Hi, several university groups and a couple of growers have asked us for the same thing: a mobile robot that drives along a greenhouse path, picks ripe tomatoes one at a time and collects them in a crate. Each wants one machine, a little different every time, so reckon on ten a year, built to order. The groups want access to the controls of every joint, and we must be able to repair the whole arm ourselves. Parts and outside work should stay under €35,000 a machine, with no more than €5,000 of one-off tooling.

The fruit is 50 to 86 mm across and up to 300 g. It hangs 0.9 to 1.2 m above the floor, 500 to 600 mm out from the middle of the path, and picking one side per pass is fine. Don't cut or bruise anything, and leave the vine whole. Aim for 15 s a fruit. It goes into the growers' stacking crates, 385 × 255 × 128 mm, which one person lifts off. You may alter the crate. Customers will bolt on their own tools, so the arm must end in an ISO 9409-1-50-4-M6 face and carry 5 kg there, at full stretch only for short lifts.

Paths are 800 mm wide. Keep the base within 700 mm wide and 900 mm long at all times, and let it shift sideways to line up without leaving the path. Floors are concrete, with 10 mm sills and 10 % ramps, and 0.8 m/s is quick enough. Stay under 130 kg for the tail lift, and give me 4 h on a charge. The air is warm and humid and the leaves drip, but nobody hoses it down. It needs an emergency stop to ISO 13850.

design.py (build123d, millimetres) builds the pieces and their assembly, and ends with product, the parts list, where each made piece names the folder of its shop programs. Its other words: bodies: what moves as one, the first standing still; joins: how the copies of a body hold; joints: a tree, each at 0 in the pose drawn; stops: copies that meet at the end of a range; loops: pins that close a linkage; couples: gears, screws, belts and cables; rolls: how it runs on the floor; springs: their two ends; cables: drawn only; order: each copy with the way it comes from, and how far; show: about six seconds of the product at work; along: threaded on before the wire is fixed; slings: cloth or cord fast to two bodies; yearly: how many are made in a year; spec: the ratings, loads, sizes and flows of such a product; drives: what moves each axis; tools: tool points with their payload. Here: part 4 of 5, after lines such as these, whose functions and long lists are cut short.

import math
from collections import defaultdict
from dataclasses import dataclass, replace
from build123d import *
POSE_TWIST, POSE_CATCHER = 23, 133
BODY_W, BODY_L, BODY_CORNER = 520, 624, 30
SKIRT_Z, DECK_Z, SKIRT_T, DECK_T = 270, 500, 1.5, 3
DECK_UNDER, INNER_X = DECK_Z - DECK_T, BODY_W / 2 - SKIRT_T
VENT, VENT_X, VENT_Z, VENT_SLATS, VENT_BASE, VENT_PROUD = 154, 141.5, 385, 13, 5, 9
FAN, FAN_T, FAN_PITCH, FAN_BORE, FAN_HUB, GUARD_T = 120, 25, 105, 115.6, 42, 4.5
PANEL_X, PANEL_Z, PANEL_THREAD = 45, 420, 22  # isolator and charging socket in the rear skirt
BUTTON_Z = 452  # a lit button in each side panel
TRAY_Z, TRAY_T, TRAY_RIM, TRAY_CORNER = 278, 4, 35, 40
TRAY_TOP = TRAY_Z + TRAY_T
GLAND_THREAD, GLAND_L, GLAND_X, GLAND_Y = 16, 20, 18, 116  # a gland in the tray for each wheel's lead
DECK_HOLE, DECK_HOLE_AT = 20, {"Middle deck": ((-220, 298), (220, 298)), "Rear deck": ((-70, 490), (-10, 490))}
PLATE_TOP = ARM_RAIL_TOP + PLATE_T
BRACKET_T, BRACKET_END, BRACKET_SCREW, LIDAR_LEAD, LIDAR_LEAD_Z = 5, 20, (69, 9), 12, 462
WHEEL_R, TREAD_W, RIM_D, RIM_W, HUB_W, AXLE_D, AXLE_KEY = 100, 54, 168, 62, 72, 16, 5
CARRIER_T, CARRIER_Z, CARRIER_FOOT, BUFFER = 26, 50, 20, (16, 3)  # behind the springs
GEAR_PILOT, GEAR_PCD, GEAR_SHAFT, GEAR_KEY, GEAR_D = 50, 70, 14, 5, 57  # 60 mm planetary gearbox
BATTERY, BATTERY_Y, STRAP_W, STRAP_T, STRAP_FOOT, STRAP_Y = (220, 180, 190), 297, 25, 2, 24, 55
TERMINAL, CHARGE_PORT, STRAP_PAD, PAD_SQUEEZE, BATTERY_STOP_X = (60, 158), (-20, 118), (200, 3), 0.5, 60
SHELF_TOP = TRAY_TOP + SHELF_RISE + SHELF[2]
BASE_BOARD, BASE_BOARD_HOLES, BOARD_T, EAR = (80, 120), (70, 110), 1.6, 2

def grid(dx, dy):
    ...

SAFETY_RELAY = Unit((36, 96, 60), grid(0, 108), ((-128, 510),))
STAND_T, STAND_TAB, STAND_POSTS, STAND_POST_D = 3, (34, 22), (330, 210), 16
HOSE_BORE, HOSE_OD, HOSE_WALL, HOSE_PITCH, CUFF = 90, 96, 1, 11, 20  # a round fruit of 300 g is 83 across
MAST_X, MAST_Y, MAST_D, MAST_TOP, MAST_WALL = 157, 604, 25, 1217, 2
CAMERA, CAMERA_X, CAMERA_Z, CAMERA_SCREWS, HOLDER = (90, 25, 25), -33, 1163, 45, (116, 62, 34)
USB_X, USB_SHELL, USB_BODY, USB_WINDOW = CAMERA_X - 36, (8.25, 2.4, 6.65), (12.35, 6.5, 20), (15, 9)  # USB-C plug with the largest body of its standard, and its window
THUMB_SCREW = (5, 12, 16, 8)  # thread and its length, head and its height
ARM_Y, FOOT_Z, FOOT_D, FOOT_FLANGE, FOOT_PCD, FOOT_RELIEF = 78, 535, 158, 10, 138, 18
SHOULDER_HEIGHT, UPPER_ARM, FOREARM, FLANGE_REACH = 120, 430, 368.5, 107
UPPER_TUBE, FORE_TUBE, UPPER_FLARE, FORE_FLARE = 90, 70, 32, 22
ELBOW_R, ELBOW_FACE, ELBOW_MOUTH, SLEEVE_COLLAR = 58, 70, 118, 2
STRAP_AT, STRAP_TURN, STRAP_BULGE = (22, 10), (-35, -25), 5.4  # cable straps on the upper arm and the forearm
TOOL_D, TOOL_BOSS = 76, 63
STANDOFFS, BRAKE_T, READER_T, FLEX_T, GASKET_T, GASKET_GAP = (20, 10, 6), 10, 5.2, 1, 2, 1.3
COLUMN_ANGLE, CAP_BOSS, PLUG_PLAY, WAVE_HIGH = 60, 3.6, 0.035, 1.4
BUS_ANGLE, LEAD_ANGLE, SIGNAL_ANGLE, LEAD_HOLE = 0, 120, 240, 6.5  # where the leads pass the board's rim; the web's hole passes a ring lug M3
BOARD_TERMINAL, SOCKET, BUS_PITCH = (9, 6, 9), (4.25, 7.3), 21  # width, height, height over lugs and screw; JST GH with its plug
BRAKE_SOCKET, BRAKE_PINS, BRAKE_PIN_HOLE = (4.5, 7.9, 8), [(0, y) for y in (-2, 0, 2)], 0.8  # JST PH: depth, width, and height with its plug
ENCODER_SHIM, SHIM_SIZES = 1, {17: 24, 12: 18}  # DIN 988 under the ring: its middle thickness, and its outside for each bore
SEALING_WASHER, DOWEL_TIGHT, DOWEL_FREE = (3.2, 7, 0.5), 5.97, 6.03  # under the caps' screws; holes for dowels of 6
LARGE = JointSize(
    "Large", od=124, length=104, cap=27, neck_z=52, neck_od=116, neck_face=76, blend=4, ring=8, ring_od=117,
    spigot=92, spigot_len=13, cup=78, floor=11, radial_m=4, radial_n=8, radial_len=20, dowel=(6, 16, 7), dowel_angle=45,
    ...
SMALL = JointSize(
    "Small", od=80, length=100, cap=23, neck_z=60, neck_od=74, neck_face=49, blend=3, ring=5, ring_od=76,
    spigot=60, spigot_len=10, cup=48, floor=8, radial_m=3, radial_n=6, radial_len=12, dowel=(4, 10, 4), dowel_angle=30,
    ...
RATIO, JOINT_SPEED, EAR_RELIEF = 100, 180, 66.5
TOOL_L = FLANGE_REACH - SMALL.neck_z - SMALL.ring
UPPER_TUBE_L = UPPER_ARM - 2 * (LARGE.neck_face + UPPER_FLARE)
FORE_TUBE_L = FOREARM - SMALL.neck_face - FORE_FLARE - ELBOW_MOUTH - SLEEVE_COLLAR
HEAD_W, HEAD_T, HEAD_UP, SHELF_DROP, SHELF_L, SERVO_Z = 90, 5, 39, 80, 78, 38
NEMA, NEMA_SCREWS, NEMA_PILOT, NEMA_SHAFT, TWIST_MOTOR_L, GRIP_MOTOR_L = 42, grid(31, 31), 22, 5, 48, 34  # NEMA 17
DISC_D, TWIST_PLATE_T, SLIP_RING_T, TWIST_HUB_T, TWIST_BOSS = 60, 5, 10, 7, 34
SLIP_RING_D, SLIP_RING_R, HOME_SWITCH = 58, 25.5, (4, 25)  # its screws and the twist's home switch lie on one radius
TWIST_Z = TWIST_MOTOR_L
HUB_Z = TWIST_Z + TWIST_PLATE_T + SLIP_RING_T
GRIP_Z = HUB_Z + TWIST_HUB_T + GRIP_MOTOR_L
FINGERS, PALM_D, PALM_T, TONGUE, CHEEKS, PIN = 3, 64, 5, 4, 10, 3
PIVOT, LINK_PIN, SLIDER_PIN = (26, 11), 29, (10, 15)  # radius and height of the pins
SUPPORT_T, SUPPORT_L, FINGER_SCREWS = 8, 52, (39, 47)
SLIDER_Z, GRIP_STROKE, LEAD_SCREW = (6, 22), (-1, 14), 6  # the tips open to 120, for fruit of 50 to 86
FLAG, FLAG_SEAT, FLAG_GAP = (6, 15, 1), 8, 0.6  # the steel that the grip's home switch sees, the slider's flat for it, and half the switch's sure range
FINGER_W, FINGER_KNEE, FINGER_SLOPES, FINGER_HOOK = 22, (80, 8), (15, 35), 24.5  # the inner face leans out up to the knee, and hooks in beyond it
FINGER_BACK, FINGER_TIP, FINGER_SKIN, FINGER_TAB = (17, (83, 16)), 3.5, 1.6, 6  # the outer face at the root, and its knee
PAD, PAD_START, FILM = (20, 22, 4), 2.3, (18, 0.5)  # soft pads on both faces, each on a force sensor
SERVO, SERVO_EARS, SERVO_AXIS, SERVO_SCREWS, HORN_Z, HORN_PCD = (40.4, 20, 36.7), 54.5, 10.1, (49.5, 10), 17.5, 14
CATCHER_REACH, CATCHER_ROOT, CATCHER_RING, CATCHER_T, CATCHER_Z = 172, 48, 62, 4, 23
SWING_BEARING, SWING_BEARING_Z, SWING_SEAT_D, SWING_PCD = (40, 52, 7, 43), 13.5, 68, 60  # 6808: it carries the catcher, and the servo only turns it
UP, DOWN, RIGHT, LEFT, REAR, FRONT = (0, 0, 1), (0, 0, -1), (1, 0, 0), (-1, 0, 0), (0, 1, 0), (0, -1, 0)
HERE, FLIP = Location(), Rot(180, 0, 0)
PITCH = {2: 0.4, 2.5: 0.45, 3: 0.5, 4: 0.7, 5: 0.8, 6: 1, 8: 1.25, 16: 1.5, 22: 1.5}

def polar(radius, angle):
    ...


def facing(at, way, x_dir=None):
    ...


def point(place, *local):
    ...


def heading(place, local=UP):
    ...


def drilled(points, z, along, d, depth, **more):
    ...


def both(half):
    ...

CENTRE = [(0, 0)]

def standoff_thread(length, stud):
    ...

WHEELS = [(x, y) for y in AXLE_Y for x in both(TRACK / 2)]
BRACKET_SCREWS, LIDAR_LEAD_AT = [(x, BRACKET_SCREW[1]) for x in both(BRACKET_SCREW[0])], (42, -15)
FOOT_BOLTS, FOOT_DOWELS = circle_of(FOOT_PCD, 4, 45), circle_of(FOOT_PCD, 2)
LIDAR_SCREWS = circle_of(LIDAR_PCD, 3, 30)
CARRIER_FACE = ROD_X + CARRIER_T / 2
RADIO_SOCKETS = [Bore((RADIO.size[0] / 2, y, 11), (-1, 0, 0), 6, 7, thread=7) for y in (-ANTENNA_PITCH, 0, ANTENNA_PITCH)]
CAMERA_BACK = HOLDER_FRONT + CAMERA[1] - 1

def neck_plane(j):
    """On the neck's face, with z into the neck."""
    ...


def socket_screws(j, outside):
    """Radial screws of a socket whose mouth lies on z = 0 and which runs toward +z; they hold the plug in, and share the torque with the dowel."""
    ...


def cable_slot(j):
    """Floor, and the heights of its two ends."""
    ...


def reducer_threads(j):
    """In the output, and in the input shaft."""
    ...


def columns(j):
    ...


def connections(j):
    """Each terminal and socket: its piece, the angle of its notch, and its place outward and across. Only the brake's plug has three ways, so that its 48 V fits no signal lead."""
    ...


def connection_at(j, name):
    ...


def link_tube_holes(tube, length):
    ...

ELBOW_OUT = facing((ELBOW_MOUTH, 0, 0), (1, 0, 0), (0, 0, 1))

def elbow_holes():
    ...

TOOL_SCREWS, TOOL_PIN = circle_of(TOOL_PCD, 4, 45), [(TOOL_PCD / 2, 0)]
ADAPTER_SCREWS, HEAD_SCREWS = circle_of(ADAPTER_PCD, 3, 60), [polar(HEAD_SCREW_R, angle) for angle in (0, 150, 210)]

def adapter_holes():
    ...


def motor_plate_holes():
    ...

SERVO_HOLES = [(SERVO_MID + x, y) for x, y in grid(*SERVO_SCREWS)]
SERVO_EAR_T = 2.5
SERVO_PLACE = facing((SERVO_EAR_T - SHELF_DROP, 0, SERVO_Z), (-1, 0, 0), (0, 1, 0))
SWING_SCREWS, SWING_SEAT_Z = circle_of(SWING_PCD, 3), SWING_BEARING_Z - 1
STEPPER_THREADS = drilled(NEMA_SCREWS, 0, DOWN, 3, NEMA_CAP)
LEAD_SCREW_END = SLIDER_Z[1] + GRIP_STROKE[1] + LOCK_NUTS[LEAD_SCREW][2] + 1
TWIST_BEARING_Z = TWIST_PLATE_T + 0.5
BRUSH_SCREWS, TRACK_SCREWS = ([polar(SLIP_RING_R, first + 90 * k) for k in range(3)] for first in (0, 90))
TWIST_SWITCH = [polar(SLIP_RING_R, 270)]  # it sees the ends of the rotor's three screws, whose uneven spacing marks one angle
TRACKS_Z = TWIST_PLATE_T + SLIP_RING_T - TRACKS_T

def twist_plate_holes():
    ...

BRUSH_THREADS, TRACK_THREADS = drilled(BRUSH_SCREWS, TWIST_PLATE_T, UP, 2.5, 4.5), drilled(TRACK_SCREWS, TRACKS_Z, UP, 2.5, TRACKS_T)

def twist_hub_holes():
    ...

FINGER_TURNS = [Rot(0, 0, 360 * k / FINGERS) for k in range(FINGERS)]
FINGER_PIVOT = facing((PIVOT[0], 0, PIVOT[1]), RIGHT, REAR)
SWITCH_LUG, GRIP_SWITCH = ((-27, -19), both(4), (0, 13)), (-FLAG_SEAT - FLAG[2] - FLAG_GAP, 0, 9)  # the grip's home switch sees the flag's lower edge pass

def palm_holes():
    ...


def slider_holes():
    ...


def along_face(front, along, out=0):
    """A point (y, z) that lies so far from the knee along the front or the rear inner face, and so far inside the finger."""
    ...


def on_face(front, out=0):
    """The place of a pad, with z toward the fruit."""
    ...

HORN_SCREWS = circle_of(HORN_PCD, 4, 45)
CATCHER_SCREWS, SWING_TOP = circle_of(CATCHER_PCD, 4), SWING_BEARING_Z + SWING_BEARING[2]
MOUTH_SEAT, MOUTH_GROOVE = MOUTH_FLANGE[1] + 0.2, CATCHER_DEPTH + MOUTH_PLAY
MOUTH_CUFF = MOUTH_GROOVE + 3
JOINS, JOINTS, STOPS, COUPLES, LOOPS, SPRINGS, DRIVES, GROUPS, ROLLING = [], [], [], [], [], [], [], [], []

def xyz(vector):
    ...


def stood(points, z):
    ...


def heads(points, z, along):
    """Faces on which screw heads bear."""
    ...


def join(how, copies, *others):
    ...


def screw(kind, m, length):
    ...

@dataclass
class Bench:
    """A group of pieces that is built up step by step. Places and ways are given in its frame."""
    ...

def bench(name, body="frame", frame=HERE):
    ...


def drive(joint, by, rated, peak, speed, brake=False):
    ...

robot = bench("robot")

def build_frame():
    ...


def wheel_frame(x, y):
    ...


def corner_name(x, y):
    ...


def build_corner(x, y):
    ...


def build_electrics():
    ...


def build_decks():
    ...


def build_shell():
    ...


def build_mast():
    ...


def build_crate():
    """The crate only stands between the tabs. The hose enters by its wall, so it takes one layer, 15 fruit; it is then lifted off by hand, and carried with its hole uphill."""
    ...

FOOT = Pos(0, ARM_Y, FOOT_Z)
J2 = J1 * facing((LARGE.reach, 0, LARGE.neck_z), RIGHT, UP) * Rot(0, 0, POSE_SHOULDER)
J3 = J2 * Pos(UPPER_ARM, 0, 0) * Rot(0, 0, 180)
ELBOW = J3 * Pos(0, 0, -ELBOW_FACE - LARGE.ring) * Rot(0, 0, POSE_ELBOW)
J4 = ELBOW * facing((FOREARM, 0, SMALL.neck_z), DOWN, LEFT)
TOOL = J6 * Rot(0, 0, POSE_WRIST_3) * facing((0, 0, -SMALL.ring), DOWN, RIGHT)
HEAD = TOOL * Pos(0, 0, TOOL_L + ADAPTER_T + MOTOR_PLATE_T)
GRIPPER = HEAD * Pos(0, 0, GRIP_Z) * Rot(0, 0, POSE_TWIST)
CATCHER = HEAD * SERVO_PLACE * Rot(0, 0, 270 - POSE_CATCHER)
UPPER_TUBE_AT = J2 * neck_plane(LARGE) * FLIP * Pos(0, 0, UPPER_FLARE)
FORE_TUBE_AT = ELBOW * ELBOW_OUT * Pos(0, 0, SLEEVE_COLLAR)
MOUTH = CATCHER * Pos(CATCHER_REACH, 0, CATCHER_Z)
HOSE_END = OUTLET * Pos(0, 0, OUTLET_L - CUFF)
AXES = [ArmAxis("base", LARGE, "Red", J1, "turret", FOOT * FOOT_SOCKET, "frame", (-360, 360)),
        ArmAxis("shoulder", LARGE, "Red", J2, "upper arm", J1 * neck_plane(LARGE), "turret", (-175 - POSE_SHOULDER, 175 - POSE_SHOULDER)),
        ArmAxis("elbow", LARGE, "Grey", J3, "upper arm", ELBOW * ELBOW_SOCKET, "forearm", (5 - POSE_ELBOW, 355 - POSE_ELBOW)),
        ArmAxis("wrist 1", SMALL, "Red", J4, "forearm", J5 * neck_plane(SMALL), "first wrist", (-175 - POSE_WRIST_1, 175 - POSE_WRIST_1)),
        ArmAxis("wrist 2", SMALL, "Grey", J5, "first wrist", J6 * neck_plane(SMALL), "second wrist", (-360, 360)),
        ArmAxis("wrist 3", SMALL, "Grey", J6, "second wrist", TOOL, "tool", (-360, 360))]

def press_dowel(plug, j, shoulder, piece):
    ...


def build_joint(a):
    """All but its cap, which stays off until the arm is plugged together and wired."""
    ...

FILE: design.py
def close_joint(a):
    j, case = a.size, robot.on(a.place, a.housed)
    case.put(f"{j.name} cap gasket", UP, 30, Pos(0, 0, j.length))
    case.put(f"{j.name} cap", UP, 30)
    case.put("Sealing washer", UP, 20, *stood(columns(j), j.cap_foot + CAP_BOSS))
    case.screws("Cap screw", 3, 8, heads(columns(j), j.cap_foot + CAP_BOSS + SEALING_WASHER[2], DOWN))


def plug_in(group, socket, body, j, outside, onto=robot):
    """Brings a group into a socket, or a socket over a plug, and drives the radial screws."""
    at = Bench(onto.name, body, socket, onto.steps)
    if group:
        at.take(*group, 30)
    at.screws("Sunk screw", j.radial_m, j.radial_len, socket_screws(j, outside))


def build_link(name, body, tube_at, tube, length, ends):
    link = bench(name, body, HERE)
    pipe = link.on(tube_at).start(name.capitalize())
    for piece, place, j in ends:
        end = link.on(place).put(piece, DOWN, 40)
        join("glue", end, pipe)
        if j:
            press_dowel(link.on(place), j, 0, end)
    link.on(tube_at).screws("Sunk screw", 4, 8, link_tube_holes(tube, length))
    return link


def build_arm():
    base, shoulder, elbow, wrist_1, wrist_2, wrist_3 = (build_joint(a) for a in AXES)
    foot = robot.on(FOOT)
    foot.put("Riser", UP, 50, Pos(0, 0, PLATE_TOP - FOOT_Z))
    foot.put("Cable gland", REAR, 20, facing((0, FOOT_D / 2, (PLATE_TOP - FOOT_Z) / 2), REAR, RIGHT))
    foot.put("Arm foot", UP, 20)
    foot.screws("Cap screw", 8, 55, heads(FOOT_BOLTS, FOOT_FLANGE, DOWN))

    low, high, far = J2 * neck_plane(LARGE), J3 * neck_plane(LARGE), J4 * neck_plane(SMALL)
    upper = build_link("upper arm tube", "upper arm", UPPER_TUBE_AT, UPPER_TUBE, UPPER_TUBE_L, [("Upper arm end", neck * FLIP, LARGE) for neck in (low, high)])
    plug_in((upper, DOWN), low, "upper arm", LARGE, LARGE.neck_od, shoulder)
    plug_in((base, UP), AXES[1].socket, "turret", LARGE, LARGE.neck_od, shoulder)
    plug_in((shoulder, DOWN), AXES[0].socket, "frame", LARGE, LARGE.neck_od)
    plug_in((elbow, UP), high, "upper arm", LARGE, LARGE.neck_od)

    fore = build_link("forearm tube", "forearm", FORE_TUBE_AT, FORE_TUBE, FORE_TUBE_L, [("Elbow sleeve", ELBOW * ELBOW_OUT, None), ("Forearm end", far * FLIP, SMALL)])
    fore.on(ELBOW).put("Elbow", LEFT, 40)
    fore.on(ELBOW).screws("Sunk screw", 4, 10, elbow_holes()[1])
    plug_in((fore, UP), AXES[2].socket, "forearm", LARGE, 2 * ELBOW_R)
    plug_in((wrist_1, UP), far, "forearm", SMALL, SMALL.neck_od)
    plug_in((wrist_2, UP), AXES[3].socket, "first wrist", SMALL, SMALL.neck_od)
    plug_in((wrist_3, UP), AXES[4].socket, "second wrist", SMALL, SMALL.neck_od)
    robot.on(TOOL, "tool").put("Tool flange", UP, 20)
    plug_in(None, TOOL, "tool", SMALL, TOOL_D)
    for a in AXES:
        close_joint(a)
    join("glue", robot.on(UPPER_TUBE_AT * Rot(0, 0, -90), "upper arm").put("Arm cover", RIGHT, 15), ["Upper arm tube-1"])
    for piece, body, place, tube in (("Upper arm strap", "upper arm", UPPER_STRAP, "Upper arm tube-1"), ("Forearm strap", "forearm", FORE_STRAP, "Forearm tube-1")):
        join("tie", robot.step(robot.on(place, body).add(piece), in_place="wound"), [tube])  # hook and loop, closed on itself


UPPER_STRAP = UPPER_TUBE_AT * Pos(0, 0, STRAP_AT[0]) * Rot(0, 0, STRAP_TURN[0])
FORE_STRAP = FORE_TUBE_AT * Pos(0, 0, STRAP_AT[1]) * Rot(0, 0, STRAP_TURN[1])


# ---------------------------------------------------------------- head
def build_finger(palm, number, turn, slider):
    finger, link = f"finger {number}", f"link {number}"
    pivot = turn * FINGER_PIVOT
    pin_at = lambda radius, z: turn * facing((radius, -CHEEKS / 2, z), REAR)
    out, across = tuple(heading(turn, RIGHT)), tuple(heading(turn, FRONT))
    slope = (PIVOT[0] - SLIDER_PIN[0], 0, PIVOT[1] + LINK_PIN - SLIDER_PIN[1])
    palm.on(body=link).put("Finger link", UP, 50, turn * facing((SLIDER_PIN[0], TONGUE / 2, SLIDER_PIN[1]), FRONT, slope))
    join("press", palm.on(body="slider").put("Finger pin", across, 15, pin_at(*SLIDER_PIN)), slider)

    blade = bench(finger, finger, palm.frame * pivot)
    support, wedge = blade.start("Finger support"), blade.put("Finger", UP, 25)
    blade.screws("Button screw", 3, 12, heads([(0, y) for y in FINGER_SCREWS], SUPPORT_T / 2 + FINGER_TAB, DOWN))
    for front in (True, False):
        onto = tuple(heading(on_face(front)))
        film = blade.put("Force sensor", onto, 6, on_face(front))
        join("glue", film, wedge, blade.put("Finger pad", onto, 6, on_face(front, FILM[1])))
    palm.take(blade, out, 30)
    join("press", palm.on(body=finger).put("Finger pin", across, 15, pin_at(*PIVOT), pin_at(PIVOT[0], PIVOT[1] + LINK_PIN)), support)

    palm.on(turn * Pos(PIVOT[0], 0, PIVOT[1])).joint(finger, "hinge", finger, REAR)
    palm.on(turn * Pos(SLIDER_PIN[0], 0, SLIDER_PIN[1]), "slider").joint(link, "hinge", link, REAR)
    LOOPS.append({"between": [link, finger], "at": xyz(point(palm.frame * turn, PIVOT[0], 0, PIVOT[1] + LINK_PIN)), "axis": xyz(heading(palm.frame * turn, REAR))})


def build_catcher():
    unit = bench("catcher unit", "tool", HEAD)
    unit.start("Head bracket")
    servo, swinging = unit.on(SERVO_PLACE), Bench(unit.name, "catcher", CATCHER, unit.steps)
    case, _, horn = servo.step(servo.add("Servo case") + servo.add("Servo cover") + swinging.add("Servo horn"), DOWN, 130)
    servo.screws("Cap screw", 3, 12, heads(SERVO_HOLES, 0, UP))
    servo.nuts(3, heads(SERVO_HOLES, SERVO_EAR_T + HEAD_T, DOWN))

    swing, race = bench("swing bearing", "tool", servo.frame), Pos(0, 0, SWING_BEARING_Z)
    seat = swing.start("Swing seat")
    outer, inner = swing.step(swing.add("Swing bearing outer ring", race) + swinging.add("Swing bearing inner ring", race), DOWN, 15)
    join("glue", [outer], seat)  # retaining compound
    join("press", [inner], Bench(swing.name, "catcher", CATCHER, swing.steps).put("Swing hub", DOWN, 15))
    servo.take(swing, UP, 20)
    servo.screws("Cap screw", 3, 16, heads(SWING_SCREWS, SERVO_EAR_T, UP))
    swinging.screws("Cap screw", 3, 6, heads(HORN_SCREWS, SWING_TOP, DOWN))

    plate = bench("catcher plate", "catcher", CATCHER * Pos(0, 0, CATCHER_Z))
    plate.start("Catcher")
    mouth = plate.on(Pos(CATCHER_REACH, 0, 0), "mouth")
    mouth.put("Mouth ring", DOWN, 50)
    mouth.put("Mouth clip", UP, 30, Pos(0, 0, MOUTH_GROOVE + 0.1))
    swinging.take(plate, UP, 20)
    swinging.screws("Cap screw", 3, 12, heads(CATCHER_SCREWS, CATCHER_Z + CATCHER_T, DOWN), 30)
    return unit, [case, horn]


def build_twist():
    fixed = bench("twist unit", "tool", HEAD * Pos(0, 0, TWIST_Z))
    turning, race = fixed.on(Rot(0, 0, POSE_TWIST), "gripper"), Pos(0, 0, TWIST_BEARING_Z)
    motor = fixed.step(fixed.add("Twist motor") + turning.add("Twist motor shaft"))
    plate = fixed.put("Twist plate", UP, 30)
    fixed.screws("Sunk screw", 3, 8, [h for h in twist_plate_holes() if h.sink])
    join("glue", fixed.step(fixed.add("Small bearing outer ring", race) + turning.add("Small bearing inner ring", race), UP, 30)[:1], plate)
    fixed.put("Slip ring stator", UP, 30)
    fixed.screws("Cap screw", 2.5, 8, heads(BRUSH_SCREWS, 0, UP), 60)
    join("glue", fixed.put("Home switch", UP, 40, *stood(TWIST_SWITCH, TRACKS_Z - 0.5)), plate)
    return fixed, motor


def build_gripper():
    palm = bench("gripper", "gripper", GRIPPER)
    disc = palm.on(Pos(0, 0, HUB_Z - GRIP_Z))
    disc.start("Twist hub")
    motor = palm.step(palm.add("Grip motor") + palm.on(body="grip screw").add("Grip motor screw"), UP, 20)
    disc.screws("Sunk screw", 3, 35, [h for h in twist_hub_holes() if h.sink])
    disc.put("Slip ring rotor", DOWN, 20, Pos(0, 0, TWIST_Z - HUB_Z))
    disc.screws("Cap screw", 2.5, 10, heads(TRACK_SCREWS, TWIST_HUB_T, DOWN), 50)
    base = palm.put("Finger base", UP, 50)
    palm.screws("Sunk screw", 3, 8, [h for h in palm_holes()[0] if h.sink])
    flagged = bench("slider", "slider", GRIPPER)
    slider = flagged.start("Slider")
    join("glue", flagged.put("Home flag", LEFT, 10, facing((-FLAG_SEAT, 0, sum(SLIDER_Z) / 2), LEFT, REAR)), slider)
    palm.take(flagged, UP, 40)
    nut = palm.on(body="grip screw").put(f"Lock nut M{LEAD_SCREW}", UP, 15, Pos(0, 0, SLIDER_Z[1] + GRIP_STROKE[1]))
    join("glue", palm.put("Home switch", LEFT, 30, facing(GRIP_SWITCH, RIGHT)), base)  # set against a feeler on the flag
    for number, turn in enumerate(FINGER_TURNS, 1):
        build_finger(palm, number, turn, slider)
    COUPLES.append({"follows": "slider", "drive": "grip", "ratio": 1 / GRIP_TURN, "between": slider + motor[1:]})
    STOPS.extend({"joint": "slider", "at": at, "between": slider + other} for at, other in zip(GRIP_STROKE, (base, nut)))
    return palm, motor


GRIP_TURN = -360 / PITCH[LEAD_SCREW]  # degrees of the motor for a millimetre of the slider


def build_head():
    """The head is built and tried on the bench, and goes on the arm whole."""
    flange = robot.on(TOOL * Pos(0, 0, TOOL_L), "tool")
    join("press", flange.put("Dowel 6x16", UP, 20, *stood(TOOL_PIN, -6)), ["Tool flange-1"])  # m6 in the flange's H7
    flange.put("Head adapter", UP, 20)
    flange.screws("Sunk screw", 6, 16, [h for h in adapter_holes() if h.sink])

    (catcher, servo), (twister, twist), (palm, grip) = build_catcher(), build_twist(), build_gripper()
    head = bench("head", "tool", HEAD)
    head.start("Motor plate")
    head.take(catcher, UP, 20)
    head.screws("Cap screw", 4, 10, heads(HEAD_SCREWS, HEAD_T, DOWN))
    head.take(twister, UP, 30)
    head.screws("Cap screw", 3, 45, [h for h in motor_plate_holes() if h.spot])
    head.take(palm, UP, 30)
    head.on(Rot(0, 0, POSE_TWIST), "gripper").screws("Set screw", 3, 6, heads([(NEMA_SHAFT / 2 - 0.5 + 6, 0)], HUB_Z + TWIST_HUB_T / 2, LEFT))
    flange.take(head, UP, 20)
    tool, mouth = robot.on(HEAD, "tool"), robot.on(MOUTH, "mouth")
    for x, y in ADAPTER_SCREWS:  # each comes in from the side, behind the twist plate
        tool.step(tool.add(screw("Cap screw", 4, 12), Pos(x, y, 0)), path=[xyz(heading(HEAD, move)) for move in ((0, 0, 20), (0, math.copysign(80, y + 1), 0))])

    hose = robot.step(robot.add("Hose"), in_place="threaded")  # bent into place by hand
    join("press", hose, ["Hose outlet-1", "Mouth ring-1"])  # its soft cuffs are pushed over the spigots, and the clips hold them
    join("clamp", robot.step(robot.add("Hose clamp", HOSE_END * Pos(0, 0, CUFF / 2) * Rot(0, 0, -90)), in_place="opened"), hose)
    join("clamp", mouth.step(mouth.add("Hose clamp", Pos(0, 0, MOUTH_CUFF + CUFF / 2) * Rot(0, 0, 180)), in_place="opened"), hose, ["Mouth ring-1"])

    tool.joint("twist", "hinge", "gripper", range=[-270, 270])
    palm.joint("grip", "hinge", "grip screw", range=sorted(stroke * GRIP_TURN for stroke in GRIP_STROKE))
    palm.joint("slider", "slide", "slider", range=list(GRIP_STROKE))
    tool.on(SERVO_PLACE).joint("catcher", "hinge", "catcher", range=[POSE_CATCHER - 143, POSE_CATCHER + 7])
    robot.on(MOUTH, "catcher").joint("mouth", "hinge", "mouth", holds_by="load")  # the hose turns it
    drive("twist", twist, 0.4, 0.55, 360)
    drive("grip", grip, 0.2, 0.26, 3600)
    drive("catcher", servo, 0.7, 2, 240)


build_frame()
for corner in WHEELS:
    build_corner(*corner)
build_electrics()
build_decks()
build_shell()
build_mast()
build_crate()
build_arm()
build_head()


# ================================================================ cables
CABLES = []
BLACK_LEAD, RED_LEAD, GREY_LEAD, BUS_LEAD = "black rubber", "#b01818 plastic", "#8d949c plastic", "#d8c020 plastic"


def way(body, frame, *points):
    return [(body, point(frame, *p)) for p in points]


def cable(d, finish, stops):
    """Runs smoothly through its stops."""
    at = [p for _, p in stops]
    legs = [(b - a).normalized() for a, b in zip(at, at[1:])]
    lengths = [(b - a).length for a, b in zip(at, at[1:])]
    ways = [(u * lv + v * lu).normalized() for u, v, lu, lv in zip(legs, legs[1:], lengths, lengths[1:])]
    ends = [leg * (2 * leg.dot(near)) - near for leg, near in ((legs[0], ways[0]), (legs[-1], ways[-1]))]
    CABLES.append({"d": d, "finish": finish, "through": [[body, [round(v, 2) for v in p], [round(v, 4) for v in u]] for (body, p), u in zip(stops, [ends[0], *ways, ends[1]])]})


def lead(d, finish, *points):
    cable(d, finish, way("frame", HERE, *points))


def wire_power():
    """The leads to the loads have two cores."""
    plus, z = TERMINAL[0], TRAY_TOP + TERMINAL[1]
    post = BATTERY_Y + BATTERY[1] / 2 + 8
    lead(7, RED_LEAD, (plus, post, z), (58, 470, 436), (47, 550, 422), (PANEL_X, 590, PANEL_Z + 3))
    lead(7, RED_LEAD, (PANEL_X + 3, 590, PANEL_Z - 4), (62, 545, 410), (128, 465, 402), (150, 405, 402), (164, 365, 392), (168, 347, 370))
    lead(7, BLACK_LEAD, (-plus, post, z), (-45, 440, 430), (40, 462, 405), (130, 442, 388), (170, 385, 396), (177, 347, 370))
    port = CHARGE_PORT[0], post, TRAY_TOP + CHARGE_PORT[1]
    lead(7, GREY_LEAD, (-PANEL_X, 590, PANEL_Z), (-42, 545, 412), (port[0] - 8, 450, port[2]), port)  # charging, two cores
    lead(7, RED_LEAD, (168, 313, 370), (150, 312, 400), (140, 285, 422), (155, 255, 422), (174, 247, 396))  # to the contactor
    lead(7, RED_LEAD, (197, 247, 396), (196, 258, 424), (188, 288, 432), (179, 310, 405), (177, 313, 370))  # and back to the switched bus
    lead(7, BLACK_LEAD, (186, 313, 370), (185, 320, 412), (168, 298, 447), (157, 236, 443), (132, 200, 412), (82, 198, 392), (52, 184, 352), (45, 158, 325))
    lead(6, BLACK_LEAD, (204, 313, 370), (212, 310, 394), (234, 294, 398), (245, 275, 372), (246, 262, 335), (229, 258, 305))
    lead(6, BLACK_LEAD, (195, 313, 370), (200, 314, 415), (202, 278, 449), (170, 220, 455), (110, 198.5, 450), (0, 198.5, 452), (-100, 198.5, 448), (-128, 218, 420),
         (-126, 270, 355), (-127, 288, 320), (-143, 300, 305))
    lead(5, RED_LEAD, (204, 347, 370), (200, 372, 420), (130, 395, 458), (0, 395, 461), (-90, 395, 461), (-130, 393, 460), (-196, 345, 452), (-220, 303, 475), (-222, 299, 503), (-206, 314, 526),
         (-184, 358, 508), (-183, 430, 504), (-192, 478, 508), (-207, 495, 520))
    lead(4, BLACK_LEAD, (-207, 505, 535), (-184, 480, 520), (-180, 430, 511), (-182, 356, 516), (-198, 310, 524), (-216, 295, 503), (-214, 293, 460),
         (-210, 290, 400), (-208, 286, 347))
    lead(4, RED_LEAD, (-207, 520, 520), (-170, 515, 508), (-110, 470, 520), (-60, 430, 528), (20, 375, 512), (56, 345, 505))
    lead(4, BLACK_LEAD, (-207, 530, 530), (-140, 530, 512), (-50, 515, 522), (-18, 497, 520), (-13, 493, 498), (-13, 494, 440), (-15, 495, 352))


def wire_wheels():
    """Each hub motor's lead hangs in a loop that is long enough for a quarter turn each way."""
    for x, y in WHEELS:
        s, t = math.copysign(1, x), math.copysign(1, y - BATTERY_Y)
        at = lambda u, v, z: (s * u, BATTERY_Y + t * v, z)
        tip, back = CARRIER_FACE - CARRIER_T - 28, abs(y - BATTERY_Y) - GLAND_Y
        slack = ([(-45, 5, 58), (-10, 15, 42), (25, 30, 62), (33, 55, 125), (-4, back + 35, 190)] if s < 0 else
                 [(56, 8, 100), (41, 35, 135), (40, back + 28, 116), (36, back + 92, 148), (26, back + 68, 202)])
        cable(7, BLACK_LEAD, way(f"{corner_name(x, y)} leg", wheel_frame(x, y), (tip, 0, WHEEL_R), (tip - 16, 0, WHEEL_R - 7 * (s < 0) - 2))
              + way("frame", HERE, *[(u, y - t * v, z) for u, v, z in slack], *[at(GLAND_X, GLAND_Y, TRAY_Z + z) for z in (-GLAND_L - 14, -GLAND_L, 10)],
                    at(34, 108, 318), at(70, 99, 324), at(110, 98.5, 314), at(150, 106, 304), at(178, 96, 302), at(185, 70, 302)))
        motor = abs(y - BATTERY_Y) - GEAR_D / 2
        lead(5, BLACK_LEAD, at(208, 70, 305), at(206, 100, 316), at(201, motor - 34, 380), at(198, motor - 20, 420), at(198, motor, 430))


def wire_signals():
    board = SHELF_TOP + STANDOFFS[1] + BOARD_T
    lead(3, BLACK_LEAD, (-200, 246, board), (-196, 238, 380), (-180, 200, 420), (-148, 130, 444), (-142, 60, 456), (-VENT_X, FAN_T - 3, VENT_Z + FAN / 2 + 1))
    lead(3, BLACK_LEAD, (-188, 246, board), (-180, 238, 385), (-140, 205, 430), (-60, 198, 436), (20, 150, 440), (120, 90, 455), (VENT_X, FAN_T - 3, VENT_Z + FAN / 2 + 1))
    lead(3, BUS_LEAD, (-156, 322, board), (-146, 324, 366), (-129, 326, 350), (-128, 326, 320), (-143, 326, 304))
    lead(3, BUS_LEAD, (-160, 367, 296), (-150, 382, 292), (-120, 395, 292), (0, 394, 292), (120, 395, 292), (150, 382, 292), (160, 367, 296))
    lead(4, BUS_LEAD, (-162, 348, board), (-158, 358, 378), (-138, 408, 388), (-108, 446, 366), (-96, 468, 335), (-80, 480, 320))
    lead(5, GREY_LEAD, (80, 470, 320), (120, 450, 340), (127, 400, 372), (126, 300, 374), (123, 211, 370), (92, 197, 356), (66, 184, 330), (60, 158, 310))
    x, y = LIDAR_LEAD_AT
    lead(5, BLACK_LEAD, (x - 9, y - 7.5, 504), (x, y, 497), (x, y, 484), (x, y + 2, 471), (x, 0, LIDAR_LEAD_Z), (x + 4, 60, 452), (48, 150, 456), (58, 188, 458),
         (80, 198.5, 458), (106, 199.5, 458), (124, 212, 456), (128, 250, 448), (128, 400, 430),
         (120, 470, 380), (80, 520, 325))
    hole = DECK_HOLE_AT["Rear deck"][1]
    x, y = MAST_X + USB_X, MAST_Y + CAMERA_BACK + USB_BODY[2]
    lead(4, BLACK_LEAD, (x, y, CAMERA_Z), (x - 1, y + 10, CAMERA_Z - 1), (74, 628, 1150), (60, 628, 1118), (100, 624, 990), (176, 630, 923),
         (230, 630, 845), (212, 628, 799), (172, 627, 786),
         (60, 622, 790), (-45, 622, 812), (-100, 624, 828), (-112, 624, 810), (-80, 620, 770), (-30, 605, 640), (-12, 550, 545), (-8, 500, 526),
         (hole[0] + 3, hole[1] + 3, 498), (-5, 500, 440), (5, 520, 352))
    lead(4, GREY_LEAD, (42, 485, 520), (15, 484, 528), (-4, 486, 518), (hole[0] + 2, hole[1] - 3, 498), (-6, 482, 440), (5, 475, 352))
    lead(3, BLACK_LEAD, (88, 358, 506), (86, 400, 524), (72, 450, 528), (66, 475, 520))
    for s in both(1):
        lead(4, BLACK_LEAD, (62 + 10 * s, 475, 530), (62 + 25 * s, 448, 534), (130 * s, 415 - 10 * s, 530), (180 * s, 400, 520), (205 * s, 399, 505))


def wire_stop():
    """All of these but the link between the wheel drivers end on the safety relay's terminals."""
    (x, y), top, board = SAFETY_RELAY.at[0], TRAY_TOP + SAFETY_RELAY.size[2], SHELF_TOP + STANDOFFS[1] + BOARD_T
    relay = lambda u, v: ((x + u, y + v - 6, top + 34), (x + u, y + v, top))
    lead(4, BLACK_LEAD, (196, 465, 512), (183, 430, 504), (183, 360, 508), (205, 315, 524), (221, 299, 503), (216, 299, 478), (190, 330, 462), (140, 420, 452), (60, 446, 452),
         (-60, 456, 446), (-112, 490, 412), *relay(10, 8))  # stop button, both channels
    lead(4, RED_LEAD, (163, 255, 365), (146, 262, 368), (136, 300, 384), (134, 390, 392), (118, 440, 396), (50, 452, 394), (-60, 462, 392), (-104, 474, 394), *relay(10, -8))  # contactor's coil and mirror contact
    lead(5, RED_LEAD, (-218, 301, board), (-214, 312, 384), (-190, 380, 404), (-152, 446, 396), *relay(-10, -38))  # its own supply, and the head's
    lead(3, GREY_LEAD, (-PANEL_X - 5, 590, PANEL_Z - 5), (-58, 562, 412), (-100, 544, 398), *relay(10, 38))  # charging socket's pilot contact
    back = INNER_X + SKIRT_T - 28
    lead(3, BLACK_LEAD, (-back, BODY_L / 2, BUTTON_Z), (16 - back, 322, BUTTON_Z - 3), (-180, 400, 432), (-146, 476, 412), *relay(-10, -8))  # reset buttons
    lead(3, BLACK_LEAD, (back, BODY_L / 2, BUTTON_Z), (back - 16, 324, BUTTON_Z - 3), (160, 410, 440), (90, 470, 444), (-60, 520, 430), (-116, 522, 402), *relay(10, 24))
    lead(3, GREY_LEAD, (-175, 367, 306), (-172, 392, 312), (-156, 430, 356), (-142, 462, 384), *relay(-10, -24))  # safe stop of the wheel drivers
    lead(3, GREY_LEAD, (-168, 367, 306), (-164, 392, 303), (-130, 399, 300), (0, 395, 300), (130, 399, 300), (164, 392, 303), (168, 367, 306))
    lead(3, GREY_LEAD, (-60, 158, 310), (-68, 182, 330), (-94, 196, 352), (-122, 212, 364), (-124, 300, 372), (-124, 400, 384), (-120, 446, 394), *relay(10, -38))  # and of the arm


def wire_tool():
    """Two cables from the base board, under the straps of the arm, to the head."""
    board, hole = SHELF_TOP + STANDOFFS[1] + BOARD_T, DECK_HOLE_AT["Middle deck"][1]
    hank = [(112 + 34 * math.sin(a * math.pi / 2), 415 - 2.5 * a, 566 - 36 * math.cos(a * math.pi / 2)) for a in range(1, 12)]
    floor = [[(150, 290, 520), (176, 250, 503), (170, 200, 503), (128, 180, 503), (92, 200, 512)],
             hank + [(100, 330, 552), (118, 270, 526), (150, 215, 508), (160, 176, 503), (120, 166, 508)]]
    loops = [[(84, 168, 826), (119, 148, 864), (112, 108, 935)], [(100, 168, 812), (153, 148, 856), (136, 108, 925)]]
    bight = [(-225, 215, 1022), (-262, 290, 996), (-302, 400, 972), (-330, 450, 950), (-362, 406, 946), (-378, 320, 956)]  # slack behind the wrists for their turning
    ends = [[(-14, 40, 22), (-8, NEMA / 2, 30)], [(-24, 46, 40), (*polar(SLIP_RING_D / 2, 115), TWIST_Z + TWIST_PLATE_T + 3)]]
    for k, side in enumerate(both(2.6)):
        under = [(-203 + 24 * k, 348, board), (-197 + 22 * k, 346, 400), (-140, 330 - 12 * k, 474), (-60, 322 - 12 * k, 484), (100, 312 - 12 * k, 482), (195, 299 + side, 466),
                 (hole[0] - 2, hole[1] + side, 480), (hole[0] - 3, hole[1] + side, 503), (198, 302 + 3 * side, 528)] + [(160, 325, 540), (135, 400, 532)] * k
        cable(5, BLACK_LEAD, way("frame", HERE, *under, *floor[k]) + way("turret", HERE, (74 + 2 * side, 168, 560), (72 + 2 * side, 152, 660))
              + way("upper arm", UPPER_STRAP, (UPPER_TUBE / 2 + 22, side, -50), (UPPER_TUBE / 2 + 2.7, side, -9),
                    (UPPER_TUBE / 2 + 2.7, side, 9)) + way("upper arm", HERE, *loops[k])
              + way("forearm", HERE, (66 + 8 * k, 24, 1026 + 6 * k), (24 + 10 * k, 26, 1094), (-14 + 10 * k, 72, 1118 + 3 * k), (-38, 116 + 4 * k, 1094 - 2 * k))
              + way("forearm", FORE_STRAP, (FORE_TUBE / 2 + 2.7, side, -9), (FORE_TUBE / 2 + 2.7, side, 9), (FORE_TUBE / 2 + 8, 22 + side, 90))
              + way("first wrist", HERE, *[(x, y, z + side) for x, y, z in bight[:3]]) + way("second wrist", HERE, *[(x, y, z + side) for x, y, z in bight[3:]])
              + way("tool", HEAD, (-40, 60 + side, -14), *ends[k]))
    cable(2.4, BLACK_LEAD, way("tool", HEAD, (-24, 46, 40), (-40, 36, 42), (-54, 24, 40), (-57, SERVO_AXIS, SERVO_Z)))
    cable(2, BLACK_LEAD, way("tool", HEAD, (*polar(SLIP_RING_D / 2, 135), TWIST_Z + TWIST_PLATE_T + 3), (-26, 28, 53), (-26, 36, 38), (-14, 40, 22)))
    x, y = TWIST_SWITCH[0]
    tail = TWIST_Z + TRACKS_Z - 0.5 - HOME_SWITCH[1]
    cable(2, BLACK_LEAD, way("tool", HEAD, (x, y, tail), (x - 3, y - 1, tail - 9), (-18, -28, 19), (-30, -12, 18), (-30, 20, 19), (-14, 40, 22)))
    rim = lambda angle: [(*polar(r, angle), HUB_Z - GRIP_Z + z) for r, z in ((SLIP_RING_D / 2, -1.7), (35, -1.2), (38, 5))]
    cable(2, RED_LEAD, way("gripper", GRIPPER, *rim(90), (0, 33, HUB_Z - GRIP_Z + 14), (0, NEMA / 2, HUB_Z - GRIP_Z + 18)))
    end = GRIP_SWITCH[0] - HOME_SWITCH[1]
    cable(2, BLACK_LEAD, way("gripper", GRIPPER, *rim(180), (-40, 0, -12), (end - 8, 0, 1), (end - 5, 0, GRIP_SWITCH[2] - 1.5), (end, 0, GRIP_SWITCH[2])))
    for number, turn in enumerate(FINGER_TURNS, 1):
        film, front = (tuple(point(on_face(ahead), FILM[0] / 2, 0, FILM[1] / 2)) for ahead in (False, True))
        cable(1.2, BLACK_LEAD, way("gripper", GRIPPER * turn, *rim(15), (34, 9, -15), (36, 9, 0))
              + way(f"finger {number}", GRIPPER * turn * FINGER_PIVOT, (7.5, 12, 2), (7, 36, 0), (12, 50, 0), (14, film[1] - 4, film[2] - 1), film))
        beside = [(FINGER_W / 2 + out, *along_face(*at)) for out, at in ((2, (False, 9)), (3, (False, 0, 1)), (2, (True, 9)))]
        cable(1.2, BLACK_LEAD, way(f"finger {number}", GRIPPER * turn * FINGER_PIVOT, film, *beside, front))  # on to the front film, in parallel


def arch(j, start, name, offset=0):
    """From a place over the board, round in a bow, and down on a terminal or socket."""
    tall = {"Board terminal": BOARD_TERMINAL[2], "Three-way socket": BRAKE_SOCKET[2]}.get(connections(j)[name][0], SOCKET[1])
    first, last = Vector(*start, j.board_top + tall), point(connection_at(j, name), offset, 0, tall)
    over, up = (last - first).normalized(), Vector(UP)
    radius = min((last - first).length / 2, 10.4)
    quarter = [polar(radius, angle) for angle in (0, 30, 60)]
    rising, falling = [first + over * (radius - u) + up * v for u, v in quarter], [last - over * (radius - u) + up * v for u, v in quarter]
    return [tuple(p) for p in (*rising, (first + last) / 2 + up * radius, *falling[::-1])]

def wire_joint(a):
    """The leads of motor, brake and motor encoder come up through the board's notches; the joint encoder's starts above the board."""
    j = a.size
    reader, gap = j.web_end + BRAKE_T + READER_T - 0.6, j.lead / 2 + 0.1
    leads = [(j.lead / 2, LEAD_ANGLE, gap * k, f"Phase {phase}", [(j.lead_r, j.web_z - 2), (j.lead_r, j.web_end - 2), (j.lead_r + 0.3, j.web_end + 2)]) for k, phase in enumerate("UVW", -1)]
    leads += [(1.6, SIGNAL_ANGLE, 1.2, "Brake", [(j.brake / 2, j.web_end + 6), (j.way_r - 3, j.web_end + 9.5)]),
              (1.2, SIGNAL_ANGLE, -1.2, "Motor encoder", [(j.brake / 2 - 1, reader), (j.way_r - 4, reader), (j.way_r - 1.2, reader + 1.8)])]
    for d, angle, across, name, below in leads:
        points = [tuple(point(Rot(0, 0, angle), r, across, z)) for r, z in (*below, (j.way_r, j.board_z))]
        cable(d, BLACK_LEAD, way(a.housed, a.place, *points, *arch(j, points[-1][:2], name)))
    edge, z = Rot(0, 0, SIGNAL_ANGLE + 22), j.tail_z - BOARD_T / 2
    points = [tuple(point(edge, j.tail_r + out, 0, z + up)) for out, up in ((0, 0), (2.8, 1.2), (4, 4))]
    cable(1.2, BLACK_LEAD, way(a.housed, a.place, *points[:2], *arch(j, points[-1][:2], "Joint encoder")))


def wire_arm():
    """Plus, minus and CAN run side by side from board to board; the lugs of both bus wires lie under one screw."""
    coil = [((150 - 10 * (a // 8 % 2) - 5 * (a // 16)) * math.cos(math.radians(180 + 45 * a)),
             330 + (128 - 10 * (a // 8 % 2) - 5 * (a // 16)) * math.sin(math.radians(180 + 45 * a)),
             DECK_Z + 5 + 9 * (a // 16) + 2 * STAND_T * (a % 4 == 0)) for a in range(23)]  # at its sides it lies over the posts' feet
    hole, gland = DECK_HOLE_AT["Rear deck"][0], (PLATE_TOP + FOOT_Z) / 2
    lead(10, GREY_LEAD, (-45, 158, 325), (-55, 186, 350), (-85, 198.5, 385), (-118, 208, 410), (-128, 260, 424), (-127, 400, 424), (-115, 455, 428), (-82, 486, 452), (*hole, 498),
         (-82, 470, 538), (-125, 410, 530), *coil, (-85, 420, 528), (-75, 340, 512), (-20, 270, 520), (0, 215, 526), (0, ARM_Y + FOOT_D / 2 + GLAND_L, gland), (0, ARM_Y + 45, gland))
    for side, finish in ((-1, RED_LEAD), (0, BUS_LEAD), (1, BLACK_LEAD)):
        def along(a, points):
            gap = side * (a.size.lead - 0.7)
            return way(a.housed, a.place, *[(x, gap, z) for x, z in points])

        def landing(a, radius, can, offset):
            start = (radius, side * (a.size.lead - 0.7))
            return way(a.housed, a.place, *arch(a.size, start, {-1: "48 V", 0: can, 1: "Ground"}[side], offset * abs(side)))

        def tube(a):
            j = a.size
            return way(a.plugged, a.output, (side * (j.lead - 0.7), 0, -j.floor)) + along(a, [(0, j.seat), (0, j.board_z - 5)]) + landing(a, 0, "CAN from the tube", -1.7)

        def neck(a):
            j, floor = a.size, cable_slot(a.size)[0]
            x = floor + j.lead + 0.5
            down = [(j.way_r, j.board_z), (floor + 1.5, j.web_end + 4), (x, j.web_end - 4), (x + 0.5, j.neck_z + 2.2 * j.lead), (x + 1.4 * j.lead, j.neck_z + 0.4 * j.lead)]
            return landing(a, j.way_r, "CAN from the neck", 1.7)[::-1] + along(a, down)

        base, shoulder, elbow, wrist_1, wrist_2, wrist_3 = AXES
        thick, thin = (LARGE.lead - 0.8, SMALL.lead - 0.8) if side else (2, 2)
        cable(thick, finish, way("frame", HERE, (side * 3.3, ARM_Y + 45, gland), (side * 3.3, ARM_Y + 18, gland + 8), (side * 3.3, ARM_Y + 1, gland + 40)) + tube(base))
        cable(thick, finish, neck(base) + tube(shoulder))
        cable(thick, finish, neck(shoulder) + along(shoulder, [(x, LARGE.neck_z) for x in (110, UPPER_ARM / 2, UPPER_ARM - 110)]) + neck(elbow)[::-1])
        cable(thin, finish, tube(elbow)[::-1] + way("forearm", ELBOW, *[(x, side * 3.3, z) for x, z in ((3, 40), (40, 5), (120, 0), (FOREARM - 80, 0))]) + neck(wrist_1)[::-1])
        cable(thin, finish, tube(wrist_1)[::-1] + neck(wrist_2)[::-1])
        cable(thin, finish, tube(wrist_2)[::-1] + neck(wrist_3)[::-1])
    for a in AXES:
        wire_joint(a)


wire_power()
wire_wheels()
wire_signals()
wire_stop()
wire_tool()
wire_arm()

# ================================================================ pieces
STEEL, DC01, C45, ALU, SHEET_ALU, CAST = "mild steel S235", "steel DC01", "steel C45", "aluminium 6061-T6", "aluminium 5052-H32", "aluminium A356"
FRAME, GREEN, RED, SILVER, BLACK, WHITE = "dark grey paint", "#0c9a4c paint", "#8a0f2c paint", "#b4b6c0 paint", "#141416 anodised", "#e6e6ea plastic"
HUB_MOTOR = "servo hub motor 8 inch, 48 V 200 W, 8 N m, 20 N m peak, with encoder, spring-applied parking brake of 6 N m and solid tyre"
STEERING_MOTOR = "closed-loop stepper gear motor NEMA 23 with CAN driver and absolute encoder, 48 V 4 A, 50 to 1, 15 N m, 30 N m peak"
STEERING_BEARING = "double-row angular contact ball bearing 3206-2RS, 30 x 62 x 23.8"
LOGIC_CONVERTER = "potted DC converter 24 V to 12 V 5 A, IP67"
STOP_STATION = "emergency stop station, two NC contacts 24 V 3 A"
RADIO_UNIT = "Wi-Fi radio module 12 V 4 W with three antenna sockets"
FAN_UNIT = "axial fan 120 x 120 x 25 with brushless motor and closed corners, 24 V 3.8 W, 135 m3/h"
LIDAR = "16-line lidar 12 V 9 W, 105 across"
STEREO_CAMERA = "stereo depth camera 90 x 25 x 25, USB 5 V 3.5 W"
SERVO_UNIT = "standard servo 6 V 2 A, 2 N m at stall, 180 degrees, with disc horn"
TWIST_MOTOR = "stepper motor NEMA 17 x 48, 24 V 1.5 A, 0.55 N m, flatted shaft"
GRIP_MOTOR = "stepper motor NEMA 17 x 34 with lead screw M6x1, 24 V 1 A, 0.26 N m"
SLIP_RING = "pancake slip ring 58 x 10, 8 ways of 2 A"
SWING_BEARING_UNIT = "thin section bearing 40 x 52 x 7, radial, 3.4 kN"


def made(material, finish, folder=None):
    return {"folder": folder, "material": material, "finish": finish}


def bought(name, material, finish, grams, threads=(), **more):
    return {"bought": name, "material": material, "finish": finish, "grams": grams, **({"threads": list(threads)} if threads else {}), **more}


def female(holes):
    return [{"male": False, "d": h.d, "pitch": PITCH[h.d], "from": xyz(h.at), "to": xyz(Vector(h.at) + Vector(h.along) * h.depth)} for h in holes]


def male(d, z, length):
    return {"male": True, "d": d, "pitch": PITCH[d], "from": [0, 0, z], "to": [0, 0, z + length]}


def standoff(m, length, stud, grams):
    return bought(f"male-female hexagon standoff M{m} x {length} + {stud}, brass", "brass", "brass", grams, [male(m, 0, -stud), *female(drilled(CENTRE, length, DOWN, m, standoff_thread(length, stud)))])


def joint_pieces(j, gearing, motor, brake, bearing, tail, washer, grams):
    reducer = f"hollow-shaft strain wave gearbox size {gearing} with output bearing and pilot, {RATIO} to 1, {j.rated} N m, {j.peak} N m peak"
    motor = f"frameless torque motor {j.stator} x {j.stack}, 48 V, {motor}"
    brake = f"slim spring-applied brake {brake}, 48 V, {j.brake} x {BRAKE_T}"
    fast, slow = f"magnetic ring encoder 3.3 V SPI, 17 bit, bore {j.brake_seat}", f"absolute encoder, 19 bit, bore {j.tail[0]}"
    output_threads, input_threads = reducer_threads(j)
    units = {"reducer housing": (reducer, "alloy steel", "grey steel"), "reducer output": (reducer, "bearing steel", "bright steel", female(output_threads)),
             "reducer input": (reducer, "alloy steel", "bright steel", female(input_threads)),
             "stator": (motor, "laminated silicon steel", "steel"), "winding": (motor, "copper, potted", "copper"), "rotor": (motor, "steel ring with neodymium magnets", "nickel"),
             "lip seal": (f"lip seal {j.skirt} x {j.mouth} x {j.seal}", "rubber NBR", "black rubber"),
             "brake body": (brake, "steel and copper", "zinc steel"), "brake disc": (brake, "steel hub with linings", "black linings"),
             "motor encoder ring": (fast, "steel", "blackened steel"), "motor encoder reader": (fast, "FR4", "#1c5a34 plastic"),
             "joint encoder ring": (f"magnetic ring of an {slow}", "steel", "blackened steel"),
             "joint encoder reader": (f"reader 3.3 V SPI of an {slow}", "FR4", "#1c5a34 plastic")}
    pieces = {name: bought(*unit[:3], mass, *unit[3:]) for (name, unit), mass in zip(units.items(), grams)}
    pieces |= {"bearing outer ring": {"bought": f"BEARING {bearing}"}, "bearing inner ring": {"bought": f"BEARING {bearing}"},
               "tail bearing outer ring": {"bought": f"BEARING {tail}"}, "tail bearing inner ring": {"bought": f"BEARING {tail}"}, "tail seat": made(ALU, "aluminium"),
               "wave washer": bought(f"wave spring washer that clings in a bore of {washer}", "spring steel", "blackened steel", round(j.bearing[1] ** 2 / 1500, 1), flexible=True),
               "encoder shim": bought(f"shim ring DIN 988 {j.tail[0]} x {SHIM_SIZES[j.tail[0]]} x {ENCODER_SHIM}, picked from 0.2 to 1.8 in steps of 0.1", "spring steel", "bright steel", round(j.tail[0] / 10, 1)),
               "output flange": made(ALU, "aluminium"), "centre tube": made(ALU, "aluminium"), "rotor shaft": made(C45, "steel"), "servo board": made("FR4", "green"),
               "flexible plate": made("stainless steel 304", "stainless steel"), "cap gasket": made("foam", "black foam"), "cap": made("PA12", "#cfd0d6 paint")}
    return {f"{j.name} {name}": piece for name, piece in pieces.items()}


PIECES = {
    "Tray": made(STEEL, FRAME),
    "Front post": made(STEEL, FRAME),
    "Rear post": made(STEEL, FRAME),
    "Arm rail": made(STEEL, FRAME),
    "Cross rail": made(STEEL, FRAME),
    "Mast rail": made(STEEL, FRAME),
    "Left rail": made(STEEL, FRAME),
    "Right rail": made(STEEL, FRAME),
    "Spacer": made(STEEL, "zinc steel"),
    "Front skirt": made(DC01, GREEN),
    "Rear skirt": made(DC01, GREEN),
    "Side panel": made(DC01, GREEN),
    "Front deck": made(SHEET_ALU, GREEN),
    "Middle deck": made(SHEET_ALU, GREEN),
    "Rear deck": made(SHEET_ALU, GREEN),
    "Seam strip": made(STEEL, "zinc steel"),
    "Load plate": made(ALU, "aluminium"),
    "Lidar bracket": made(ALU, "aluminium"),
    "Battery strap": made(STEEL, "zinc steel"),
    "Strap pad": made("rubber NBR", "black rubber"),
    "Shelf": made(SHEET_ALU, "aluminium"),
    "Base board": made("FR4", "green"),
    "Steering housing": made(ALU, "aluminium"),
    "Kingpin": made(C45, "zinc steel"),
    "Yoke": made(ALU, BLACK),
    "Guide sleeve": made(ALU, BLACK),
    "Guide rod": made("hardened shaft steel", "chrome"),
    "Spring": made("spring steel", "#c01820 paint"),
    "Wheel carrier": made(ALU, BLACK),
    "Crate stand": made(SHEET_ALU, "black paint"),
    "Stand post": made(ALU, BLACK),
    "Post foot": made(SHEET_ALU, FRAME),
    "Radio cover": made("PA12", "black plastic"),
    "Crate liner": made("foam", "dark grey foam"),
    "Crate cushion": made("foam", "dark grey foam"),
    "Hose outlet": made("PA12", WHITE),
    "Mast foot": made(ALU, "aluminium"),
    "Mast": made(ALU, "aluminium"),
    "Mast joiner": made(ALU, BLACK),
    "Mast top": made(ALU, "aluminium"),
    "Mast tee": made(ALU, "aluminium"),
    "Cross bar": made(ALU, "aluminium"),
    "Camera holder": made("PA12", "black plastic"),
    "Riser": made(ALU, "aluminium"),
    "Arm foot": made(ALU, "aluminium"),
    "Red large housing": made(CAST, RED, "large_housing"),
    "Grey large housing": made(CAST, SILVER, "large_housing"),
    "Red small housing": made(CAST, RED, "small_housing"),
    "Grey small housing": made(CAST, SILVER, "small_housing"),
    "Upper arm tube": made(ALU, SILVER),
    "Upper arm end": made(ALU, SILVER),
    "Arm cover": made(SHEET_ALU, "#85878f paint"),
    "Elbow": made(CAST, SILVER),
    "Elbow sleeve": made(ALU, "aluminium"),
    "Forearm tube": made(ALU, SILVER),
    "Forearm end": made(ALU, SILVER),
    "Tool flange": made(ALU, "aluminium"),
    "Head adapter": made(ALU, "aluminium"),
    "Motor plate": made(ALU, "aluminium"),
    "Head bracket": made("PA12", WHITE),
    "Twist plate": made(ALU, "aluminium"),
    "Twist hub": made(ALU, "aluminium"),
    "Finger base": made(ALU, "aluminium"),
    "Slider": made("brass C360", "brass") | {"threads": female(slider_holes()[:1])},
    "Home flag": made(DC01, "zinc steel"),
    "Finger link": made(ALU, "aluminium"),
    "Finger support": made(ALU, "aluminium"),
    "Finger": made("PA12", "#16a89c plastic"),
    "Finger pad": made("foam", "#16a89c foam"),
    "Swing seat": made(ALU, "aluminium"),
    "Swing hub": made(ALU, "aluminium"),
    "Catcher": made("PA12", WHITE),
    "Mouth ring": made("PA12", WHITE),
    "Steering bearing outer ring": bought(STEERING_BEARING, "bearing steel", "steel", 200),
    "Steering bearing inner ring": bought(STEERING_BEARING, "bearing steel", "steel", 85),
    "Bore circlip": bought("bore circlip DIN 472 62 x 2, groove 65 x 2.15", "spring steel", "blackened steel", 12, flexible=True),
    "Shaft circlip": bought("shaft circlip DIN 471 30 x 1.5, groove 28.6 x 1.6", "spring steel", "blackened steel", 3.2, flexible=True),
    "Steering motor": bought(STEERING_MOTOR, "steel", "black paint", 1900),
    "Steering motor shaft": bought(STEERING_MOTOR, "steel", "steel", 105),
    "Guide bush": bought("wrapped composite bush 16 x 18 x 15", "steel strip with bronze and PTFE lining", "tin-plated steel", 6),
    "Stop washer": bought("large washer ISO 7093 M8, 8.4 x 24 x 2", "steel", "zinc steel", 6.2),
    "Buffer": {"bought": "FOOT 16x3"},
    "Hub motor stator": bought(HUB_MOTOR, "steel and copper", "black paint", 2000, [male(AXLE_D, CARRIER_FACE - CARRIER_T, -11)]),
    "Hub motor rotor": bought(HUB_MOTOR, "aluminium", "aluminium", 1500),
    "Tyre": bought(HUB_MOTOR, "polyurethane", "#8f8c88 rubber", 590),
    "Axle nut": {"bought": "ISO4035 M16x1.5"},
    "Battery": bought("LiFePO4 battery pack 48 V 30 Ah with 60 A fuse, protection board, thermistor and a one-way charging port fused at 15 A", "cells in a steel case", "dark blue paint", 13000),
    "Arm controller": bought("compact robot controller 48 V 20 A with CAN, brake resistor and safety inputs", "aluminium", "dark grey paint", 1100),
    "Computer": bought("embedded vision computer 24 V 60 W", "aluminium", BLACK, 1600),
    "Wheel driver": bought("two-channel hub servo driver 48 V, 8 A a channel, 20 A peak, with brake outputs, safe stop input and CAN", "aluminium", BLACK, 450),
    "Contactor": bought("DC contactor 48 V 100 A with mirror contact, coil 24 V 4 W", "plastic and copper", "black plastic", 250),
    "Fuse block": bought("split-bus fuse block 58 V with minus bar, a fuse of 7.5 A and three of 20 A", "plastic and copper", "black plastic", 110),
    "Safety relay": bought("two-channel safety relay 24 V 3 W with monitored reset, two contacts of 6 A that open at once and two after 1 s", "PA6", "#e0b818 plastic", 240),
    "Converter": bought("potted DC converter 48 V to 24 V 8 A, IP67", "aluminium", "dark grey paint", 700),
    "Logic converter": bought(LOGIC_CONVERTER, "aluminium", "black paint", 160),
    "Network switch": bought("five-port Ethernet switch 12 V 3 W", "steel", "black paint", 180),
    "Stop box": bought(STOP_STATION, "polycarbonate", "black plastic", 110),
    "Stop button": bought(STOP_STATION, "polycarbonate", "#c01820 plastic", 15),
    "Radio board": bought(RADIO_UNIT, "FR4", "#1c3a28 plastic", 30),
    "Radio housing": bought(RADIO_UNIT, "aluminium", "black paint", 60, female(RADIO_SOCKETS)),
    "Antenna": bought("blade antenna 2.4 and 5 GHz with elbow", "ABS", "black plastic", 25, [male(6, 0, -6)]),
    "Deck grommet": bought("quick-fit membrane grommet IP67 for a 20 mm hole, 20 x 15, 3 mm panel", "rubber EPDM", "black rubber", 2.2),
    "Skirt grommet": bought("quick-fit rubber grommet for a 12 mm hole, 12 x 8, 1.5 mm panel", "rubber", "black rubber", 0.8),
    "Bracket grommet": bought("quick-fit rubber grommet for a 12 mm hole, 12 x 8, 5 mm panel", "rubber", "black rubber", 1.1),
    "Mast plug": bought("ribbed plug for round tube 25 x 2", "LDPE", "#b4b6c0 plastic", 2, flexible=True),
    "Bar plug": bought("ribbed plug for round tube 20 x 2", "LDPE", "#b4b6c0 plastic", 1.5, flexible=True),
    "Vent": bought("louvre grille 154 x 154 with four brass inserts M4 at 105", "ABS", WHITE, 150, female(drilled(grid(FAN_PITCH, FAN_PITCH), 0, UP, 4, VENT_BASE - 0.5))),
    "Fan frame": bought(FAN_UNIT, "PBT", "black plastic", 105),
    "Fan rotor": bought(FAN_UNIT, "PBT", "black plastic", 70),
    "Fan guard": bought("finger guard 120 x 120, holes at 105", "PA6", "black plastic", 18),
    "Isolator": bought("battery isolator switch 48 V 100 A for a 22 hole", "PA6", "#c01820 plastic", 90, [male(PANEL_THREAD, 0, -12)]),
    "Charging socket": bought("charging socket 58 V 10 A with pilot contact and cap, for a 22 hole", "PA6", "black plastic", 40, [male(PANEL_THREAD, 0, -12)]),
    "Lit button": bought("lit push button 24 V 1 A, IP65, for a 22 hole", "PA6", "#40e090 plastic", 22, [male(PANEL_THREAD, 0, -12)]),
    "Panel nut": bought("panel nut M22x1.5", "brass", "nickel", 8, female(drilled(CENTRE, 0, UP, PANEL_THREAD, 4))),
    "Lidar base": bought(LIDAR, "aluminium", "aluminium", 400, female(drilled(LIDAR_SCREWS, 0, UP, 4, 8))),
    "Lidar window": bought(LIDAR, "polycarbonate", "#0b3a62 plastic", 150),
    "Lidar cap": bought(LIDAR, "aluminium", "aluminium", 290),
    "Camera": bought(STEREO_CAMERA, "aluminium", "aluminium", 66, female(drilled(grid(CAMERA_SCREWS, 0), 0, UP, 3, 4))),
    "Camera glass": bought(STEREO_CAMERA, "glass", "black plastic", 6),
    "Camera plug": bought("USB-C plug moulded on the camera's lead, 5 V 3 A", "PVC", "black plastic", 4),
    "Thumb screw": bought("knurled thumb screw M5 x 12, head 16 x 8", "stainless steel", "stainless steel", 14, [male(THUMB_SCREW[0], 0, -THUMB_SCREW[1])]),
    "Crate": bought("stacking crate 385 x 255 x 128, with a hole of 100 in one end", "PP", "#3f7699 plastic", 650),
    "Crate collar": bought("edging grommet for a 100 mm hole, bore 94, 2.5 mm panel", "silicone", "#e6e6ea rubber", 16),
    "Hose": bought("corrugated polyurethane hose, bore 90, 0.92 m, with plain cuffs of 94", "TPU", WHITE, 480, flexible=True),
    "Hose clamp": bought("worm-drive hose clip 90 to 110 x 9", "stainless steel", "stainless steel", 25, flexible=True),
    "Mouth clip": bought("light shaft snap ring for 95, groove 93 x 1.3", "stainless steel", "stainless steel", 10, flexible=True),
    "Upper arm strap": bought("hook-and-loop strap 18 x 350", "webbing", "#e4e4e8 fabric", 6, flexible=True),
    "Forearm strap": bought("hook-and-loop strap 18 x 280", "webbing", "#d8d2c0 fabric", 5, flexible=True),
    "Cable gland": bought("cable gland M16x1.5 for 6 to 11", "brass", "nickel", 28, [male(GLAND_THREAD, 0, -10)]),
    "Servo case": bought(SERVO_UNIT, "aluminium", "#c8202a paint", 40),
    "Servo cover": bought(SERVO_UNIT, "PA6", "#c8202a plastic", 16),
    "Servo horn": bought(SERVO_UNIT, "aluminium", "aluminium", 5, female(drilled(HORN_SCREWS, HORN_Z, DOWN, 3, 5))),
    "Swing bearing outer ring": bought(SWING_BEARING_UNIT, "bearing steel", "steel", 21),
    "Swing bearing inner ring": bought(SWING_BEARING_UNIT, "bearing steel", "steel", 11),
    "Twist motor": bought(TWIST_MOTOR, "steel and copper", "black paint", 340, female(STEPPER_THREADS)),
    "Twist motor shaft": bought(TWIST_MOTOR, "steel", "steel", 6),
    "Grip motor": bought(GRIP_MOTOR, "steel and copper", "black paint", 200, female(STEPPER_THREADS)),
    "Grip motor screw": bought(GRIP_MOTOR, "steel", "steel", 12, [male(LEAD_SCREW, LEAD_SCREW_END, 3 - LEAD_SCREW_END)]),
    "Slip ring stator": bought(f"brush half of a {SLIP_RING}", "FR4 and gold brushes", "#1c5a34 plastic", 20, female(BRUSH_THREADS)),
    "Slip ring rotor": bought(f"track half of a {SLIP_RING}", "FR4 and gold tracks", "#1c5a34 plastic", 14, female(TRACK_THREADS)),
    "Home switch": bought("inductive proximity switch 4 x 25, 24 V 10 mA, 1.5 mm", "stainless steel", "stainless steel", 2),
    "Force sensor": bought("self-adhesive film force sensor 18 x 18, 3.3 V, 0.2 to 20 N", "PET", "black plastic", 0.2),
    "Finger pin": {"bought": "ISO2338 3x10"},
    "Dowel 4x10": {"bought": "ISO2338 4x10"},
    "Dowel 6x16": {"bought": "ISO2338 6x16"},
    "Dowel 6x50": {"bought": "ISO2338 6x50"},
    "Insert M5": {"bought": "INSERT M5x6"},
    "Board terminal": bought("solder-in screw terminal M3, 50 A, with screw and ring lugs", "brass", "tin-plated brass", 4),
    "Two-way socket": bought("JST GH socket with plug, 2 ways of 1 A", "PA6", WHITE, 0.2),
